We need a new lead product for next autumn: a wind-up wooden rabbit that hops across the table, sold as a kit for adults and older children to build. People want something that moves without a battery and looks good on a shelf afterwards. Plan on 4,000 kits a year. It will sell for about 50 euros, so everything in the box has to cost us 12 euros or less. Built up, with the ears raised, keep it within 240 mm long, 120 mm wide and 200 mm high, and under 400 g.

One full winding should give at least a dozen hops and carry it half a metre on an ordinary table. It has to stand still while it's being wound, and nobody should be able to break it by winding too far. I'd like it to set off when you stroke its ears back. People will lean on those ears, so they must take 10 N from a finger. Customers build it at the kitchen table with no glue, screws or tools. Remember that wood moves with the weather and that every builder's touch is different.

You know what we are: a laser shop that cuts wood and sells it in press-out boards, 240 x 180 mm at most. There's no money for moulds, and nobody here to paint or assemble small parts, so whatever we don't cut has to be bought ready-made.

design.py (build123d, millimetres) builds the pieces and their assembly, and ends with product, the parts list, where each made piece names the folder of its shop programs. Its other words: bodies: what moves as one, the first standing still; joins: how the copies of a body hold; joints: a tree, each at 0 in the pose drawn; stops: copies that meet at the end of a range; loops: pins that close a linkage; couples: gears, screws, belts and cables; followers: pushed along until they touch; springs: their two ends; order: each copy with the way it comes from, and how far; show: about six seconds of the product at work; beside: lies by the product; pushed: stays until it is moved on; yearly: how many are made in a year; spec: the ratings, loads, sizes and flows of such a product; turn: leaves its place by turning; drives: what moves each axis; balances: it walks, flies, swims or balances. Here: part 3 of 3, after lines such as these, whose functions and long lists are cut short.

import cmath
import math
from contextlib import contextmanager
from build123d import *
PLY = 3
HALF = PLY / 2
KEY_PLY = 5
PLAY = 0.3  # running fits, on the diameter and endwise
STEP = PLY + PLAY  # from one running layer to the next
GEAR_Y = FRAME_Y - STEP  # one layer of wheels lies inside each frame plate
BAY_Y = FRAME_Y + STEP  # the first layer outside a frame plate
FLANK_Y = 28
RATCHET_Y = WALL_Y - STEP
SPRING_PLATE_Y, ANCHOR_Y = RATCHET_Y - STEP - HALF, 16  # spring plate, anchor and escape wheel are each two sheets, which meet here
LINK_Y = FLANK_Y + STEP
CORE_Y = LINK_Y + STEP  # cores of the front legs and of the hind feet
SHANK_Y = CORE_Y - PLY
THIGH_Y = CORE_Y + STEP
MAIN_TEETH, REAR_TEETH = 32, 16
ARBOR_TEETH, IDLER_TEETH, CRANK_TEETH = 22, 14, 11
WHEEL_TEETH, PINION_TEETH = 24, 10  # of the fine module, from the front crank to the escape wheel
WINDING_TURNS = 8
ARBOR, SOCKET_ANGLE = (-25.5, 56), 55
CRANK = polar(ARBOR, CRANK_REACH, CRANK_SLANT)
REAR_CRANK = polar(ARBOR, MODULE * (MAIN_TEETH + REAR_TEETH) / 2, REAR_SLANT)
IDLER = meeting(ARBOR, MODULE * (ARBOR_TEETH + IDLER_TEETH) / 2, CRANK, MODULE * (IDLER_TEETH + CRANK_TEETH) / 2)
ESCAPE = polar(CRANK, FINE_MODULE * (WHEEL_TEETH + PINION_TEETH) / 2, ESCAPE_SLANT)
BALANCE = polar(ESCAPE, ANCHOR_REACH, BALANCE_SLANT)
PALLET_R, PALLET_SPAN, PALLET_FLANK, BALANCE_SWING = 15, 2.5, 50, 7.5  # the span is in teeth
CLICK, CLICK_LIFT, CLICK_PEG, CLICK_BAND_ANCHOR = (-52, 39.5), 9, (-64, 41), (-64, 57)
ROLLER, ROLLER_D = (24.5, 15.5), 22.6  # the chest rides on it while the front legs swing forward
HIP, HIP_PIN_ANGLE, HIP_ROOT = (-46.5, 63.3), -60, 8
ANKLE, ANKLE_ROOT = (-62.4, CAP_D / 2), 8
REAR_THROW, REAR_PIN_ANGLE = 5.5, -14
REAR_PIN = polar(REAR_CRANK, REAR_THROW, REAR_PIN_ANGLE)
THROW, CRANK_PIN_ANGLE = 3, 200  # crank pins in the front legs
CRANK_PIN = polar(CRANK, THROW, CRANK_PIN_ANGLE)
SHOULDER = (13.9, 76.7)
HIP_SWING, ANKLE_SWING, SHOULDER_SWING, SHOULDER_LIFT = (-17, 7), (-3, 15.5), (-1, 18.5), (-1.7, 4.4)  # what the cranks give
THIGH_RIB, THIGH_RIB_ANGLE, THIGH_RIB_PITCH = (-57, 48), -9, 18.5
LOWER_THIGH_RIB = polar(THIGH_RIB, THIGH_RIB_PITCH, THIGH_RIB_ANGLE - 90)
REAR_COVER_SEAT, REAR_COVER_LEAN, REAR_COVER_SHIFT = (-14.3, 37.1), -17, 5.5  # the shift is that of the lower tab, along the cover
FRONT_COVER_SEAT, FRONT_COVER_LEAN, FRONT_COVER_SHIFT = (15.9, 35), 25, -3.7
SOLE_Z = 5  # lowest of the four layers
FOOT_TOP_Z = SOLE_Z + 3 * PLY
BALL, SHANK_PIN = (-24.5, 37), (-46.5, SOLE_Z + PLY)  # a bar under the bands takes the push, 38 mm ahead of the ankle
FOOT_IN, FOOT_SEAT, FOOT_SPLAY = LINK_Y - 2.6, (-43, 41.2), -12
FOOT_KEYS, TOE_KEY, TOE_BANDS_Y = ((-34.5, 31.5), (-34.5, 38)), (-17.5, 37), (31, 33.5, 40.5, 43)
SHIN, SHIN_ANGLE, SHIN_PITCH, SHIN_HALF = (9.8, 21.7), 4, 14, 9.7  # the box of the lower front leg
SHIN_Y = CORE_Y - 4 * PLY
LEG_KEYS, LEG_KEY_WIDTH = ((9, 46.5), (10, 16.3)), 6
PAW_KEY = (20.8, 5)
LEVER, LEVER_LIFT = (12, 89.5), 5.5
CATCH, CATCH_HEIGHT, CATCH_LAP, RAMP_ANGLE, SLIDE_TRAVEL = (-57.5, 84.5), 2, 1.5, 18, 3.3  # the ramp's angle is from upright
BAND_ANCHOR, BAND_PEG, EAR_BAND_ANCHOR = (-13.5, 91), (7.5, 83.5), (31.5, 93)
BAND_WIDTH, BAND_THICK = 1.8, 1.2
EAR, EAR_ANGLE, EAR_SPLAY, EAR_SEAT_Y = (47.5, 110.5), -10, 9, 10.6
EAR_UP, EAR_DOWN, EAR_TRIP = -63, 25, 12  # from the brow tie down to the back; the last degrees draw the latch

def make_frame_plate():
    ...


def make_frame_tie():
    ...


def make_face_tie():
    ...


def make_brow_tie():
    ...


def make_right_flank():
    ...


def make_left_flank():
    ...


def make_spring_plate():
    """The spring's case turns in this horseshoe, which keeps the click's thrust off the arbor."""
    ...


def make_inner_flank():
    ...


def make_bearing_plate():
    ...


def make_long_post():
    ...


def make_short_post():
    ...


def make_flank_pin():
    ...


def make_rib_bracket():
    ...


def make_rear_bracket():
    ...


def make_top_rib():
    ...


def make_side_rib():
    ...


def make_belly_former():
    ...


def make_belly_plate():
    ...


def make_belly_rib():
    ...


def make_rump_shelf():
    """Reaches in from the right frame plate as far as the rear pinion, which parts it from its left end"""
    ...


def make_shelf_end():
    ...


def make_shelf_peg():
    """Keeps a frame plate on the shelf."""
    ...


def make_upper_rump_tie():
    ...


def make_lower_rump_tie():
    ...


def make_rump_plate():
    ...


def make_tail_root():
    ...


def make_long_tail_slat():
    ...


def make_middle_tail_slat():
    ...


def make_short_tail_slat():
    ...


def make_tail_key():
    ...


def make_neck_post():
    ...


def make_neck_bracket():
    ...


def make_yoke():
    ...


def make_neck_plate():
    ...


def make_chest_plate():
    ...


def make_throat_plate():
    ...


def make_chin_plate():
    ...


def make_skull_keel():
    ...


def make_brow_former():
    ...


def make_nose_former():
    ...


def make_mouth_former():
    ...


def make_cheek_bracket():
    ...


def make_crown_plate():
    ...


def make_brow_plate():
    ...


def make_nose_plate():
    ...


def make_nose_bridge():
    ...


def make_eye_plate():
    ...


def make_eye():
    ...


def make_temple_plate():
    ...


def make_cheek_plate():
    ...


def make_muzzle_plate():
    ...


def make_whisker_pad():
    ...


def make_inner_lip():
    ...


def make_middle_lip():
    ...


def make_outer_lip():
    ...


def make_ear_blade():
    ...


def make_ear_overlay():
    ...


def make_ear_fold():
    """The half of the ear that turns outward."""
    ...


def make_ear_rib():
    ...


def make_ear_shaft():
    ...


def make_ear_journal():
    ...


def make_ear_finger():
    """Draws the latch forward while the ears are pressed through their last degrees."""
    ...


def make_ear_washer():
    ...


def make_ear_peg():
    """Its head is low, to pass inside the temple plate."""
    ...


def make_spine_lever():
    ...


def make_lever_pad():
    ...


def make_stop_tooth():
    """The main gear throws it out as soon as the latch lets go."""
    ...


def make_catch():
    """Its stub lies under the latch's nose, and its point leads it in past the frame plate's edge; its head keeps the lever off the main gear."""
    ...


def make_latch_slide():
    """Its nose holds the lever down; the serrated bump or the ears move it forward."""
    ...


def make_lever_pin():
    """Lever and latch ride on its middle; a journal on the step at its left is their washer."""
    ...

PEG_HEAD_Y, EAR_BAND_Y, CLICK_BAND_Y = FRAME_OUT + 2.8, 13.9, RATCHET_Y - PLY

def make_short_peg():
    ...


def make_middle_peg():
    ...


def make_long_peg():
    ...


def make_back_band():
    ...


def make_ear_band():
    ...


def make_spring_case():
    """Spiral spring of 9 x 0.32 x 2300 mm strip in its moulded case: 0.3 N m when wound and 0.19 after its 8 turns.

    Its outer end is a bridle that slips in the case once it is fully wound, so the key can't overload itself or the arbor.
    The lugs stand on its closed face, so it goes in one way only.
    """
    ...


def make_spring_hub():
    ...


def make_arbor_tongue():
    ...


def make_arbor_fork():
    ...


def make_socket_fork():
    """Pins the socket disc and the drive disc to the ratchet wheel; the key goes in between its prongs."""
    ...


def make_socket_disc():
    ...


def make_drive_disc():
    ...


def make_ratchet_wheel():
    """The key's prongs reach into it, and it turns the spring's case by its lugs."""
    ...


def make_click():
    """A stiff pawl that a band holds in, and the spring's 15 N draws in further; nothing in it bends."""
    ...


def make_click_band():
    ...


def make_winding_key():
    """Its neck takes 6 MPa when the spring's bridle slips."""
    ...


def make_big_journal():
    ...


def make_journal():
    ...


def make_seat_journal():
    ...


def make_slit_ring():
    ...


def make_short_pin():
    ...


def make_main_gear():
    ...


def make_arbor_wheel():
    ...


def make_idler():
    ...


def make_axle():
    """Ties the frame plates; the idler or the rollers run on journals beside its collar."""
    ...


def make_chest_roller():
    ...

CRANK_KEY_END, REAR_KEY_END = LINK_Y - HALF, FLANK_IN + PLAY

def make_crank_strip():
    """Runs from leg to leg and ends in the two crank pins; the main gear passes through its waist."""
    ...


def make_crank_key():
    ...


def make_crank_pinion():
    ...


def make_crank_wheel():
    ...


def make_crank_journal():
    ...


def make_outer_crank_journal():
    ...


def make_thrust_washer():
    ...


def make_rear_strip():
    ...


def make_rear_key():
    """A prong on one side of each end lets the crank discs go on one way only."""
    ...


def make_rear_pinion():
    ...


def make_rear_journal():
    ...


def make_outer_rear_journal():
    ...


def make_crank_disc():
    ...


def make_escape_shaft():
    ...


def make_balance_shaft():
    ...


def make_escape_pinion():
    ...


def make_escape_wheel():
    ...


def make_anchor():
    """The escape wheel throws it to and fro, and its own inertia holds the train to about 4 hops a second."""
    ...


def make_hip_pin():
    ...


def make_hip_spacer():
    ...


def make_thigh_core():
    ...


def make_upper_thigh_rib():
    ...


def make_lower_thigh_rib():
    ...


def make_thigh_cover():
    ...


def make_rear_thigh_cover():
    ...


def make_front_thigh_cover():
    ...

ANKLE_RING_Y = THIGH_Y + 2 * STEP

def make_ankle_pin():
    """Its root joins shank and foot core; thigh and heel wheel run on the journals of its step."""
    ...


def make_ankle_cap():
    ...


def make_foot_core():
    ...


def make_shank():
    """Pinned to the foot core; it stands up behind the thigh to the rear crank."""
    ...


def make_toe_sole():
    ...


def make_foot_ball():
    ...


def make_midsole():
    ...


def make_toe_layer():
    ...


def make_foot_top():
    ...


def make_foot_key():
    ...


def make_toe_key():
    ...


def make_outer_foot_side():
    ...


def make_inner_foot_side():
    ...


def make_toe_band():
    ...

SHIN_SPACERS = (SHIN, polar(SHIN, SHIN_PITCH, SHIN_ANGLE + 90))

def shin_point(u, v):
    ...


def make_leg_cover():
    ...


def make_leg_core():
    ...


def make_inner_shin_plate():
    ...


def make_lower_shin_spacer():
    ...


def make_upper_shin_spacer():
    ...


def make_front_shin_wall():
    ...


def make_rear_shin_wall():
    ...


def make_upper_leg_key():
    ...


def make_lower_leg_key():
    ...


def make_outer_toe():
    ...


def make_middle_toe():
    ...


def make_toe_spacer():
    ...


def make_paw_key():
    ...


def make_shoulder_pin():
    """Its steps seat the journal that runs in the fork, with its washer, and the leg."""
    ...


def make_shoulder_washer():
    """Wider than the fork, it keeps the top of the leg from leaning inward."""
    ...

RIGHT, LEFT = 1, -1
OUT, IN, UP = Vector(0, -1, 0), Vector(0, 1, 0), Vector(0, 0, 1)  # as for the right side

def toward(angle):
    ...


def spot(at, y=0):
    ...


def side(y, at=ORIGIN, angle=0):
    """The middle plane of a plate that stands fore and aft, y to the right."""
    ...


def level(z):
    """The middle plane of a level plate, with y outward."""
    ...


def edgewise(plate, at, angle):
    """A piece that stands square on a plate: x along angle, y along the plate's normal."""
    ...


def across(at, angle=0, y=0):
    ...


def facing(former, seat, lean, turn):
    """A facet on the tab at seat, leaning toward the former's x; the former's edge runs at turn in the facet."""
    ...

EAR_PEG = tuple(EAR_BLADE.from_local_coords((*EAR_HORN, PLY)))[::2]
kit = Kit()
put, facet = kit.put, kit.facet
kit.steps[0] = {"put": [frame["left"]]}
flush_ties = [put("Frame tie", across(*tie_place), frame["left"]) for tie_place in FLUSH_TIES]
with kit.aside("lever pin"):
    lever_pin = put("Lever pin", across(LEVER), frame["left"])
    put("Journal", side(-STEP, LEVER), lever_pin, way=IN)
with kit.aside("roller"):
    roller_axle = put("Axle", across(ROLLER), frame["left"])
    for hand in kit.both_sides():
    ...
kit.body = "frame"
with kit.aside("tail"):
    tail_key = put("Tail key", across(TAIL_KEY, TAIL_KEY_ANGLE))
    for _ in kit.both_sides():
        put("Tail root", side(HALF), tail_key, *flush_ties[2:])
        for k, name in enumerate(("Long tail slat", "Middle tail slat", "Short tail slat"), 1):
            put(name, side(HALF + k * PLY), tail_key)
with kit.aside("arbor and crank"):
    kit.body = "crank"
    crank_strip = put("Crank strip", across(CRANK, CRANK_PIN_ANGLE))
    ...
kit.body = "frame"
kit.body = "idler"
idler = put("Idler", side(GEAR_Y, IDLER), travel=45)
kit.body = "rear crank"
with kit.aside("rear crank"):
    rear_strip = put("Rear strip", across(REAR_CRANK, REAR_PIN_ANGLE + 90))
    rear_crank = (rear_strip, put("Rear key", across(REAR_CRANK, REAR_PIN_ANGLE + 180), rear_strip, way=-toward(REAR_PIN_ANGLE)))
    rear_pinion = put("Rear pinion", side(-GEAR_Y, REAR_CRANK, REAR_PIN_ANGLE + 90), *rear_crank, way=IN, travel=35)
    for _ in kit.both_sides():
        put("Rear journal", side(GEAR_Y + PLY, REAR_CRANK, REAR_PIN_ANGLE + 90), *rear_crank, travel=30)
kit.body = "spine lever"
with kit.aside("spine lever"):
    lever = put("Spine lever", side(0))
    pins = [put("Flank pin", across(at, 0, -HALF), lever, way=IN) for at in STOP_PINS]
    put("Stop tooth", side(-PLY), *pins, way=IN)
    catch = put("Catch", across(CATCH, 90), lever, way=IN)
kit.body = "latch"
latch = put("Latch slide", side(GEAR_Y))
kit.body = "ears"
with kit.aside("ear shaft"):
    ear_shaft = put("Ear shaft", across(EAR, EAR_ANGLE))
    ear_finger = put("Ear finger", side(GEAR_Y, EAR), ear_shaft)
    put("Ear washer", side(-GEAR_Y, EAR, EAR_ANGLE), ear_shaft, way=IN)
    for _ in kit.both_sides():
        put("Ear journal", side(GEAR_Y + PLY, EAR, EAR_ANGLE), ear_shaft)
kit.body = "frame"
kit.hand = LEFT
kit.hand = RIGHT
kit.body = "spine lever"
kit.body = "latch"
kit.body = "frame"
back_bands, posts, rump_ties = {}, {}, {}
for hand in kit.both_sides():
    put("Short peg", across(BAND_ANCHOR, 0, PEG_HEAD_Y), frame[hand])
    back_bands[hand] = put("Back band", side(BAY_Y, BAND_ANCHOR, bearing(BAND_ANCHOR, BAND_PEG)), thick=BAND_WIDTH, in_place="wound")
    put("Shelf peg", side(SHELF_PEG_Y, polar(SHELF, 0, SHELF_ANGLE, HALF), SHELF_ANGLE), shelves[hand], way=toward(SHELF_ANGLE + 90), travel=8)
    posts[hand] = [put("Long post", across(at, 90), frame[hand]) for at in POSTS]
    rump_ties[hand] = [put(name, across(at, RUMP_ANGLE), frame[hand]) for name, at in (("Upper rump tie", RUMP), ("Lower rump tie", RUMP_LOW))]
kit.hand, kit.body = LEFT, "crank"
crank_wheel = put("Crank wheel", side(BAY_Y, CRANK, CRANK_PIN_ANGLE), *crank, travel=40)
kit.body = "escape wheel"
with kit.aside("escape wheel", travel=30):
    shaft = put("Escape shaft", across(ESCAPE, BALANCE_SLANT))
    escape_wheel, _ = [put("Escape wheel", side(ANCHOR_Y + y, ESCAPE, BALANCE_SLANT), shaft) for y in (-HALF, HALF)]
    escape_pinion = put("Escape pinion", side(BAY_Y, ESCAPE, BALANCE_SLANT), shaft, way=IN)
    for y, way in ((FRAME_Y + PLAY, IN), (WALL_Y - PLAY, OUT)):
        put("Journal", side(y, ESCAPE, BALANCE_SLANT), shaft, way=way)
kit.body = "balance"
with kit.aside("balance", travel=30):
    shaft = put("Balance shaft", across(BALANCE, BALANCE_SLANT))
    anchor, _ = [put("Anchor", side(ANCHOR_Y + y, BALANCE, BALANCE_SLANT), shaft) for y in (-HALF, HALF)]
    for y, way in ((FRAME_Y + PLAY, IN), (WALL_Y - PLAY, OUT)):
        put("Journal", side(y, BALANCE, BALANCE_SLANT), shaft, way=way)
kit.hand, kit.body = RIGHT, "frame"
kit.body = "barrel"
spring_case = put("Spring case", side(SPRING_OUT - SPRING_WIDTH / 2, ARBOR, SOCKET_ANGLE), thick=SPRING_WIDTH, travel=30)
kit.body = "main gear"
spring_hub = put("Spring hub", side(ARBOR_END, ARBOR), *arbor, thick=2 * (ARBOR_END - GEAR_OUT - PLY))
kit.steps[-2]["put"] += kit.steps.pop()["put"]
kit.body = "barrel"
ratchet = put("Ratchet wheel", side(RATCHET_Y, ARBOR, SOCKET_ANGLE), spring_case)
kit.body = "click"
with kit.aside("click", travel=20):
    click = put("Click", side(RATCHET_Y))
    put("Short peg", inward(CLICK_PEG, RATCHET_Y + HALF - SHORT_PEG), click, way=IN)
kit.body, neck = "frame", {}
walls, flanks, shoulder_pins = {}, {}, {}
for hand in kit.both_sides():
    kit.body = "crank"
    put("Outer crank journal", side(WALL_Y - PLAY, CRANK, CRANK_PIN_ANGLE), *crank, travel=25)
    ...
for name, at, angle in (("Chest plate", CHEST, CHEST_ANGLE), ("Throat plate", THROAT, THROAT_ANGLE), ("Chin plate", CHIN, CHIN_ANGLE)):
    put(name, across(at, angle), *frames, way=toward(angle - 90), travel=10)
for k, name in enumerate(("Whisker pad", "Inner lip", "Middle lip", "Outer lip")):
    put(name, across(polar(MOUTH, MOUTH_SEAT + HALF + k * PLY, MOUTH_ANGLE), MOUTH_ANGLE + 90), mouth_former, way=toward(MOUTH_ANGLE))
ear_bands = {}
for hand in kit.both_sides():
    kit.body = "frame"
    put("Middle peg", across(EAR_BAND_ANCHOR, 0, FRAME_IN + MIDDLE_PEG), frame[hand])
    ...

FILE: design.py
# Hind legs: each is built with its shank, and goes on hip pin and crank pin as one
for hand in kit.both_sides():
    kit.body = "rear crank"
    crank_disc = put("Crank disc", side(REAR_KEY_END + HALF, REAR_CRANK, REAR_PIN_ANGLE), rear_strip)
    pin = put("Short pin", across(REAR_PIN, REAR_PIN_ANGLE + 90, REAR_KEY_END + PLY), crank_disc)
    put("Journal", side(REAR_KEY_END + PLY + HALF, REAR_PIN, REAR_PIN_ANGLE + 90), pin)
    kit.body = "frame"
    hip_pin = put("Hip pin", across(HIP, HIP_PIN_ANGLE), walls[hand], flanks[hand])
    put("Hip spacer", side(THIGH_Y - STEP, HIP, HIP_PIN_ANGLE), hip_pin)
    put("Seat journal", side(THIGH_Y - PLAY, HIP, HIP_PIN_ANGLE), hip_pin)
    with kit.aside(f"{hand} hind leg", travel=25):
        kit.body = f"{hand} foot"
        shank = put("Shank", side(SHANK_Y))
        ankle_pin = put("Ankle pin", across(ANKLE), shank, way=IN, travel=25)
        foot_core = put("Foot core", side(CORE_Y), ankle_pin)
        put("Short pin", across(SHANK_PIN, 0, CORE_Y - HALF), shank, foot_core)
        midsole = put("Midsole", level(SOLE_Z + PLY), foot_core, way=toward(0))
        toe_key = put("Toe key", edgewise(level(SOLE_Z + 1.5 * PLY), TOE_KEY, 0), midsole, way=UP)
        foot_keys = [put("Foot key", edgewise(level(SOLE_Z + 2 * PLY), at, 0), midsole, way=UP) for at in FOOT_KEYS]
        toe_sole = put("Toe sole", level(SOLE_Z), toe_key, way=-UP)
        put("Foot ball", Plane((BALL[0], -BALL[1], 0), x_dir=IN, z_dir=(1, 0, 0)), toe_sole, way=-UP)
        toe_layer = put("Toe layer", level(SOLE_Z + 2 * PLY), toe_key, way=UP)
        foot_top = put("Foot top", level(FOOT_TOP_Z), toe_key, *foot_keys, way=UP)
        for y in TOE_BANDS_Y:
            put("Toe band", side(y), foot_top, thick=BAND_WIDTH, join="tie", in_place="wound")
        facet("Outer foot side", facing(level(SOLE_Z + PLY), FOOT_SEAT, FOOT_SPLAY, 0), midsole, toe_layer)
        put("Inner foot side", side(FOOT_IN - HALF), midsole, toe_layer, way=IN)
        for k in (1, 2):
            put("Seat journal", side(CORE_Y + k * PLY, ANKLE), ankle_pin)
        with kit.aside(f"{hand} thigh", travel=25):
            kit.body = f"{hand} thigh"
            core = put("Thigh core", side(THIGH_Y))
            ribs = [put(name, across(at, THIGH_RIB_ANGLE), core, way=IN) for name, at in (("Upper thigh rib", THIGH_RIB), ("Lower thigh rib", LOWER_THIGH_RIB))]
            facet("Rear thigh cover", facing(across(THIGH_RIB, THIGH_RIB_ANGLE), REAR_COVER_SEAT, REAR_COVER_LEAN, THIGH_RIB_ANGLE), *ribs)
            facet("Front thigh cover", facing(across(THIGH_RIB, THIGH_RIB_ANGLE), FRONT_COVER_SEAT, FRONT_COVER_LEAN, THIGH_RIB_ANGLE), *ribs)
            put("Thigh cover", side(THIGH_Y + PLY), *ribs)
        kit.body = f"{hand} heel wheel"
        put("Ankle cap", side(THIGH_Y + STEP, ANKLE))
        kit.body = f"{hand} foot"
        put("Slit ring", side(ANKLE_RING_Y, ANKLE), ankle_pin)
    kit.body = "frame"
    put("Slit ring", side(THIGH_Y + STEP, HIP, HIP_PIN_ANGLE), hip_pin)

# Front legs
for hand in kit.both_sides():
    kit.body = "crank"
    put("Thrust washer", side(LINK_Y, CRANK, CRANK_PIN_ANGLE), crank_strip)
    put("Seat journal", side(LINK_Y + PLY, CRANK_PIN, CRANK_PIN_ANGLE), crank_strip)
    kit.body = f"{hand} front leg"
    with kit.aside(f"{hand} front leg", travel=30):
        core = put("Leg core", side(CORE_Y), shoulder_pins[hand])
        spacers = [put(name, across(at, SHIN_ANGLE), core, way=IN) for name, at in zip(("Lower shin spacer", "Upper shin spacer"), SHIN_SPACERS)]
        paw_key = put("Paw key", across(PAW_KEY, 0, CORE_Y - 2 * PLY), core, way=IN, travel=25)
        for k, name in enumerate(("Middle toe", "Toe spacer", "Middle toe"), 1):
            put(name, side(CORE_Y - k * PLY), paw_key, way=IN)
        inner = put("Inner shin plate", side(SHIN_Y), *spacers, paw_key, way=IN)
        put("Outer toe", side(SHIN_Y - PLY), paw_key, way=IN)
        put("Outer toe", side(CORE_Y + PLY), paw_key)
        for name, way in (("Front shin wall", 1), ("Rear shin wall", -1)):
            put(name, across(shin_point(way * (SHIN_HALF + HALF), 0), SHIN_ANGLE + 90), *spacers, way=toward(SHIN_ANGLE) * way)
        cover = put("Leg cover", side(CORE_Y + PLY), spacers[0])
        put("Upper leg key", across(LEG_KEYS[0], SHIN_ANGLE, CORE_Y + PLY + HALF), cover, core)
        put("Lower leg key", across(LEG_KEYS[1], SHIN_ANGLE, CORE_Y + PLY + HALF), cover, core, inner, travel=25)
    put("Slit ring", side(CORE_Y + PLY, SHOULDER, SHIN_ANGLE), shoulder_pins[hand])
    kit.body = "crank"
    put("Slit ring", side(CORE_Y + STEP, CRANK_PIN, CRANK_PIN_ANGLE), crank_strip)

kit.body = "frame"
winding_key = put("Winding key", Plane((-50, 82, KEY_PLY / 2)), thick=KEY_PLY, way=UP)

if __name__ == "__main__":
    def copies(piece, name):
        return [place * piece for place in kit.places[name]]

    assembly = Compound(children=[
        *copies(make_frame_plate(), "Frame plate"),  # Frame plate
        *copies(make_frame_tie(), "Frame tie"),  # Frame tie
        *copies(make_face_tie(), "Face tie"),  # Face tie
        *copies(make_brow_tie(), "Brow tie"),  # Brow tie
        *copies(make_right_flank(), "Right flank"),  # Right flank
        *copies(make_left_flank(), "Left flank"),  # Left flank
        *copies(make_spring_plate(), "Spring plate"),  # Spring plate
        *copies(make_inner_flank(), "Inner flank"),  # Inner flank
        *copies(make_bearing_plate(), "Bearing plate"),  # Bearing plate
        *copies(make_long_post(), "Long post"),  # Long post
        *copies(make_short_post(), "Short post"),  # Short post
        *copies(make_flank_pin(), "Flank pin"),  # Flank pin
        *copies(make_rib_bracket(), "Rib bracket"),  # Rib bracket
        *copies(make_rear_bracket(), "Rear bracket"),  # Rear bracket
        *copies(make_top_rib(), "Top rib"),  # Top rib
        *copies(make_side_rib(), "Side rib"),  # Side rib
        *copies(make_belly_former(), "Belly former"),  # Belly former
        *copies(make_belly_plate(), "Belly plate"),  # Belly plate
        *copies(make_belly_rib(), "Belly rib"),  # Belly rib
        *copies(make_rump_shelf(), "Rump shelf"),  # Rump shelf
        *copies(make_shelf_end(), "Shelf end"),  # Shelf end
        *copies(make_shelf_peg(), "Shelf peg"),  # Shelf peg
        *copies(make_upper_rump_tie(), "Upper rump tie"),  # Upper rump tie
        *copies(make_lower_rump_tie(), "Lower rump tie"),  # Lower rump tie
        *copies(make_rump_plate(), "Rump plate"),  # Rump plate
        *copies(make_tail_root(), "Tail root"),  # Tail root
        *copies(make_long_tail_slat(), "Long tail slat"),  # Long tail slat
        *copies(make_middle_tail_slat(), "Middle tail slat"),  # Middle tail slat
        *copies(make_short_tail_slat(), "Short tail slat"),  # Short tail slat
        *copies(make_tail_key(), "Tail key"),  # Tail key
        *copies(make_neck_post(), "Neck post"),  # Neck post
        *copies(make_neck_bracket(), "Neck bracket"),  # Neck bracket
        *copies(make_yoke(), "Yoke"),  # Yoke
        *copies(make_neck_plate(), "Neck plate"),  # Neck plate
        *copies(make_chest_plate(), "Chest plate"),  # Chest plate
        *copies(make_throat_plate(), "Throat plate"),  # Throat plate
        *copies(make_chin_plate(), "Chin plate"),  # Chin plate
        *copies(make_skull_keel(), "Skull keel"),  # Skull keel
        *copies(make_brow_former(), "Brow former"),  # Brow former
        *copies(make_nose_former(), "Nose former"),  # Nose former
        *copies(make_mouth_former(), "Mouth former"),  # Mouth former
        *copies(make_cheek_bracket(), "Cheek bracket"),  # Cheek bracket
        *copies(make_crown_plate(), "Crown plate"),  # Crown plate
        *copies(make_brow_plate(), "Brow plate"),  # Brow plate
        *copies(make_nose_plate(), "Nose plate"),  # Nose plate
        *copies(make_nose_bridge(), "Nose bridge"),  # Nose bridge
        *copies(make_eye_plate(), "Eye plate"),  # Eye plate
        *copies(make_eye(), "Eye"),  # Eye
        *copies(make_temple_plate(), "Temple plate"),  # Temple plate
        *copies(make_cheek_plate(), "Cheek plate"),  # Cheek plate
        *copies(make_muzzle_plate(), "Muzzle plate"),  # Muzzle plate
        *copies(make_whisker_pad(), "Whisker pad"),  # Whisker pad
        *copies(make_inner_lip(), "Inner lip"),  # Inner lip
        *copies(make_middle_lip(), "Middle lip"),  # Middle lip
        *copies(make_outer_lip(), "Outer lip"),  # Outer lip
        *copies(make_ear_blade(), "Ear blade"),  # Ear blade
        *copies(make_ear_overlay(), "Ear overlay"),  # Ear overlay
        *copies(make_ear_fold(), "Ear fold"),  # Ear fold
        *copies(make_ear_rib(), "Ear rib"),  # Ear rib
        *copies(make_ear_shaft(), "Ear shaft"),  # Ear shaft
        *copies(make_ear_journal(), "Ear journal"),  # Ear journal
        *copies(make_ear_finger(), "Ear finger"),  # Ear finger
        *copies(make_ear_washer(), "Ear washer"),  # Ear washer
        *copies(make_ear_peg(), "Ear peg"),  # Ear peg
        *copies(make_spine_lever(), "Spine lever"),  # Spine lever
        *copies(make_lever_pad(), "Lever pad"),  # Lever pad

        *copies(make_stop_tooth(), "Stop tooth"),  # Stop tooth
        *copies(make_catch(), "Catch"),  # Catch
        *copies(make_latch_slide(), "Latch slide"),  # Latch slide
        *copies(make_lever_pin(), "Lever pin"),  # Lever pin
        *copies(make_short_peg(), "Short peg"),  # Short peg
        *copies(make_middle_peg(), "Middle peg"),  # Middle peg
        *copies(make_long_peg(), "Long peg"),  # Long peg
        *copies(make_back_band(), "Back band"),  # Back band
        *copies(make_ear_band(), "Ear band"),  # Ear band
        *copies(make_spring_case(), "Spring case"),  # Spring case
        *copies(make_spring_hub(), "Spring hub"),  # Spring hub
        *copies(make_arbor_tongue(), "Arbor tongue"),  # Arbor tongue
        *copies(make_arbor_fork(), "Arbor fork"),  # Arbor fork
        *copies(make_socket_fork(), "Socket fork"),  # Socket fork
        *copies(make_socket_disc(), "Socket disc"),  # Socket disc
        *copies(make_drive_disc(), "Drive disc"),  # Drive disc
        *copies(make_ratchet_wheel(), "Ratchet wheel"),  # Ratchet wheel
        *copies(make_click(), "Click"),  # Click
        *copies(make_click_band(), "Click band"),  # Click band
        *copies(make_winding_key(), "Winding key"),  # Winding key
        *copies(make_big_journal(), "Big journal"),  # Big journal
        *copies(make_journal(), "Journal"),  # Journal
        *copies(make_seat_journal(), "Seat journal"),  # Seat journal
        *copies(make_slit_ring(), "Slit ring"),  # Slit ring
        *copies(make_short_pin(), "Short pin"),  # Short pin
        *copies(make_main_gear(), "Main gear"),  # Main gear
        *copies(make_arbor_wheel(), "Arbor wheel"),  # Arbor wheel
        *copies(make_idler(), "Idler"),  # Idler
        *copies(make_axle(), "Axle"),  # Axle
        *copies(make_chest_roller(), "Chest roller"),  # Chest roller
        *copies(make_crank_strip(), "Crank strip"),  # Crank strip
        *copies(make_crank_key(), "Crank key"),  # Crank key
        *copies(make_crank_pinion(), "Crank pinion"),  # Crank pinion
        *copies(make_crank_wheel(), "Crank wheel"),  # Crank wheel
        *copies(make_crank_journal(), "Crank journal"),  # Crank journal
        *copies(make_outer_crank_journal(), "Outer crank journal"),  # Outer crank journal
        *copies(make_thrust_washer(), "Thrust washer"),  # Thrust washer
        *copies(make_rear_strip(), "Rear strip"),  # Rear strip
        *copies(make_rear_key(), "Rear key"),  # Rear key
        *copies(make_rear_pinion(), "Rear pinion"),  # Rear pinion
        *copies(make_rear_journal(), "Rear journal"),  # Rear journal
        *copies(make_outer_rear_journal(), "Outer rear journal"),  # Outer rear journal
        *copies(make_crank_disc(), "Crank disc"),  # Crank disc
        *copies(make_escape_shaft(), "Escape shaft"),  # Escape shaft
        *copies(make_balance_shaft(), "Balance shaft"),  # Balance shaft
        *copies(make_escape_pinion(), "Escape pinion"),  # Escape pinion
        *copies(make_escape_wheel(), "Escape wheel"),  # Escape wheel
        *copies(make_anchor(), "Anchor"),  # Anchor
        *copies(make_hip_pin(), "Hip pin"),  # Hip pin
        *copies(make_hip_spacer(), "Hip spacer"),  # Hip spacer
        *copies(make_thigh_core(), "Thigh core"),  # Thigh core
        *copies(make_upper_thigh_rib(), "Upper thigh rib"),  # Upper thigh rib
        *copies(make_lower_thigh_rib(), "Lower thigh rib"),  # Lower thigh rib
        *copies(make_thigh_cover(), "Thigh cover"),  # Thigh cover
        *copies(make_rear_thigh_cover(), "Rear thigh cover"),  # Rear thigh cover
        *copies(make_front_thigh_cover(), "Front thigh cover"),  # Front thigh cover
        *copies(make_ankle_pin(), "Ankle pin"),  # Ankle pin
        *copies(make_ankle_cap(), "Ankle cap"),  # Ankle cap
        *copies(make_foot_core(), "Foot core"),  # Foot core
        *copies(make_shank(), "Shank"),  # Shank
        *copies(make_toe_sole(), "Toe sole"),  # Toe sole
        *copies(make_foot_ball(), "Foot ball"),  # Foot ball
        *copies(make_midsole(), "Midsole"),  # Midsole
        *copies(make_toe_layer(), "Toe layer"),  # Toe layer
        *copies(make_foot_top(), "Foot top"),  # Foot top
        *copies(make_foot_key(), "Foot key"),  # Foot key
        *copies(make_toe_key(), "Toe key"),  # Toe key
        *copies(make_outer_foot_side(), "Outer foot side"),  # Outer foot side
        *copies(make_inner_foot_side(), "Inner foot side"),  # Inner foot side
        *copies(make_toe_band(), "Toe band"),  # Toe band
        *copies(make_leg_cover(), "Leg cover"),  # Leg cover
        *copies(make_leg_core(), "Leg core"),  # Leg core
        *copies(make_inner_shin_plate(), "Inner shin plate"),  # Inner shin plate
        *copies(make_lower_shin_spacer(), "Lower shin spacer"),  # Lower shin spacer
        *copies(make_upper_shin_spacer(), "Upper shin spacer"),  # Upper shin spacer
        *copies(make_front_shin_wall(), "Front shin wall"),  # Front shin wall
        *copies(make_rear_shin_wall(), "Rear shin wall"),  # Rear shin wall
        *copies(make_upper_leg_key(), "Upper leg key"),  # Upper leg key
        *copies(make_lower_leg_key(), "Lower leg key"),  # Lower leg key
        *copies(make_outer_toe(), "Outer toe"),  # Outer toe
        *copies(make_middle_toe(), "Middle toe"),  # Middle toe
        *copies(make_toe_spacer(), "Toe spacer"),  # Toe spacer
        *copies(make_paw_key(), "Paw key"),  # Paw key
        *copies(make_shoulder_pin(), "Shoulder pin"),  # Shoulder pin
        *copies(make_shoulder_washer(), "Shoulder washer"),  # Shoulder washer
    ])

# The sheets come painted and their cut edges stay brown; the builder waxes teeth, journals, pallets, shoulder forks, and the latch with its ramp
GREY, WHITE, BLACK, YELLOW = "#a3abb3 paint", "#f2efeb paint", "#2b2b2e paint", "#f0dc1e rubber"
WHITE_PIECES = ("Tail root", "Long tail slat", "Middle tail slat", "Short tail slat", "Neck plate", "Ear fold", "Foot top", "Toe layer", "Midsole",
                "Toe sole", "Outer foot side", "Outer toe", "Middle toe", "Chest plate", "Throat plate")
SPRING = "spiral spring motor in barrel, 46 x 11, 0.3 N m, 8 turns, with a bridle that slips at 0.33 N m"
BOUGHT = {
    "Spring case": {"bought": SPRING, "finish": "black plastic", "material": "ABS", "grams": 55},
    "Spring hub": {"bought": SPRING, "finish": "white plastic", "material": "acetal (POM)", "grams": 2},
    **{name: {"bought": f"rubber band {size}, 1.8 x 1.2", "finish": YELLOW, "material": "rubber NR", "flexible": True}
       for name, size in (("Back band", "12 dia"), ("Ear band", "10 dia"), ("Click band", "10 dia"), ("Toe band", "12 dia"))},
}


def hinge(name, on, moves, at, y=0, **words):
    return {"name": name, "type": "hinge", "on": on, "moves": moves, "at": spot(at, y), "axis": tuple(OUT), **words}


def pivot(first, second, at, y):
    return {"between": [first, second], "at": spot(at, y), "axis": tuple(OUT)}


SIDES = (("right", RIGHT), ("left", LEFT))

product = {
    "name": "Wind-up hopping plywood rabbit",
    "yearly": 4000,
    "pieces": {name: BOUGHT.get(name) or {"folder": name.lower().replace(" ", "_"), "material": "plywood",
                                          "finish": BLACK if name == "Eye" else WHITE if name in WHITE_PIECES else GREY} for name in kit.places},
    "bodies": kit.bodies,
    "joins": kit.joins,
    "joints": [
        hinge("main gear", "frame", "main gear", ARBOR, after={"ears": EAR_DOWN, "stop": -LEVER_LIFT}, lifted=True),
        # The ratchet turns on for ever, one way only; after these turns the spring's bridle slips
        hinge("wind", "frame", "barrel", ARBOR, SPRING_PLATE_Y, range=[-360 * WINDING_TURNS, 0], holds_by=[ratchet, click]),
        hinge("click", "frame", "click", CLICK, RATCHET_Y, range=[0, CLICK_LIFT]),
        hinge("rear crank", "frame", "rear crank", REAR_CRANK),
        hinge("idler", "frame", "idler", IDLER, GEAR_Y),
        hinge("crank", "frame", "crank", CRANK),
        hinge("escape", "frame", "escape wheel", ESCAPE, -ANCHOR_Y),
        hinge("balance", "frame", "balance", BALANCE, -ANCHOR_Y, range=[-BALANCE_SWING, BALANCE_SWING]),
        *[hinge(f"{name} hip", "frame", f"{name} thigh", HIP, hand * THIGH_Y, range=HIP_SWING) for name, hand in SIDES],
        *[hinge(f"{name} ankle", f"{name} thigh", f"{name} foot", ANKLE, hand * THIGH_Y, range=ANKLE_SWING) for name, hand in SIDES],
        *[hinge(f"{name} heel wheel", f"{name} foot", f"{name} heel wheel", ANKLE, hand * (THIGH_Y + STEP)) for name, hand in SIDES],
        *[hinge(f"{name} roller", "frame", f"{name} roller", ROLLER, hand * GEAR_Y) for name, hand in SIDES],
        *[{"name": f"{name} shoulder", "type": "turn-slide", "on": "frame", "moves": f"{name} front leg", "at": spot(SHOULDER, hand * FLANK_Y), "axis": tuple(UP),
           "about": tuple(OUT), "range": {"slide": SHOULDER_LIFT, "turn": SHOULDER_SWING}} for name, hand in SIDES],
        hinge("ears", "frame", "ears", EAR, range=[EAR_UP, EAR_DOWN], holds_by="hand"),
        {"name": "latch", "type": "slide", "on": "frame", "moves": "latch", "at": spot(LEVER, GEAR_Y), "axis": [1, 0, 0], "range": [0, SLIDE_TRAVEL]},
        # It is the latch that must move first, and the serrated bump draws it as well as the ears do
        hinge("stop", "frame", "spine lever", LEVER, range=[-LEVER_LIFT, 0], after={"ears": EAR_DOWN}, holds_by=[latch, catch]),
    ],
    # The spring's own torque on the arbor, nearly run down and fully wound; the anchor, not a controller, sets the speed
    # To creep through a hop takes 0.11 N m there when waxed (friction 0.24), and 0.15 when dry (0.4)
    "drives": [{"joint": "main gear", "by": [spring_case, spring_hub], "rated": 0.19, "peak": 0.3, "speed": 720}],
    "stops": [
        {"joint": "ears", "at": EAR_UP, "between": ["Ear blade-1", "Brow tie-1"]},
        {"joint": "ears", "at": EAR_DOWN, "between": ["Ear overlay-1", "Rib bracket-2"]},
        *[{"joint": "stop", "at": at, "between": [lever, flush_ties[0]]} for at in (-LEVER_LIFT, 0)],
        *[{"joint": "latch", "at": at, "between": [latch, lever_pin]} for at in (0, SLIDE_TRAVEL)],
    ],
    "loops": [
        *[pivot("rear crank", f"{name} foot", REAR_PIN, hand * SHANK_Y) for name, hand in SIDES],
        *[pivot("crank", f"{name} front leg", CRANK_PIN, hand * CORE_Y) for name, hand in SIDES],
    ],
    "couples": [
        {"follows": "rear crank", "drive": "main gear", "ratio": -MAIN_TEETH / REAR_TEETH, "between": [rear_pinion, main_gear]},
        {"follows": "idler", "drive": "main gear", "ratio": -ARBOR_TEETH / IDLER_TEETH, "between": [idler, arbor_wheel]},
        {"follows": "crank", "drive": "idler", "ratio": -IDLER_TEETH / CRANK_TEETH, "between": [crank_pinion, idler]},
        {"follows": "escape", "drive": "crank", "ratio": -WHEEL_TEETH / PINION_TEETH, "between": [escape_pinion, crank_wheel]},
    ],
    "followers": [
        {"joint": "click", "between": [click, ratchet], "toward": -1},
        {"joint": "balance", "between": [anchor, escape_wheel], "pushed": True},
        {"joint": "latch", "between": [latch, ear_finger], "toward": -1},
    ],
    "springs": [
        *[{"copy": back_bands[name], "from": ["frame", spot(BAND_ANCHOR, hand * BAY_Y)], "to": [body, spot(BAND_PEG, hand * BAY_Y)]}
          for (name, hand), body in zip(SIDES, ("latch", "spine lever"))],
        *[{"copy": ear_bands[name], "from": ["frame", spot(EAR_BAND_ANCHOR, hand * EAR_BAND_Y)], "to": ["ears", spot(EAR_PEG, hand * EAR_BAND_Y)]} for name, hand in SIDES],
        {"copy": click_band, "from": ["frame", spot(CLICK_BAND_ANCHOR, CLICK_BAND_Y)], "to": ["click", spot(CLICK_PEG, CLICK_BAND_Y)]},
    ],
    "order": kit.steps,
    "beside": [winding_key],  # it goes into the socket to wind, and is pulled out for the run
    "balances": True,  # it hops; at rest it stands on its four feet
    "show": [
        {"move": {"ears": EAR_UP}, "seconds": 0.8},
        {"move": {"wind": -720}, "seconds": 1.2, "steady": True},
        {"move": {"ears": EAR_DOWN}, "seconds": 0.8},
        {"move": {"stop": -LEVER_LIFT}, "seconds": 0.2},
        {"move": {"ears": EAR_UP, "main gear": -180}, "seconds": 0.8, "steady": True},
        {"move": {"main gear": -720}, "seconds": 2.4, "steady": True},
    ],
    "spec": {"size": [217, None, None], "grams": 350,
             "loads": [{"joint": "wind", "newton_metres": 0.33}, {"joint": "main gear", "newton_metres": 0.33}, {"joint": "ears", "newtons": 10}],
             "work": [{"drive": "ears", "by": "finger", "out": "latch", "travel": 3, "newtons": 3}]},
}
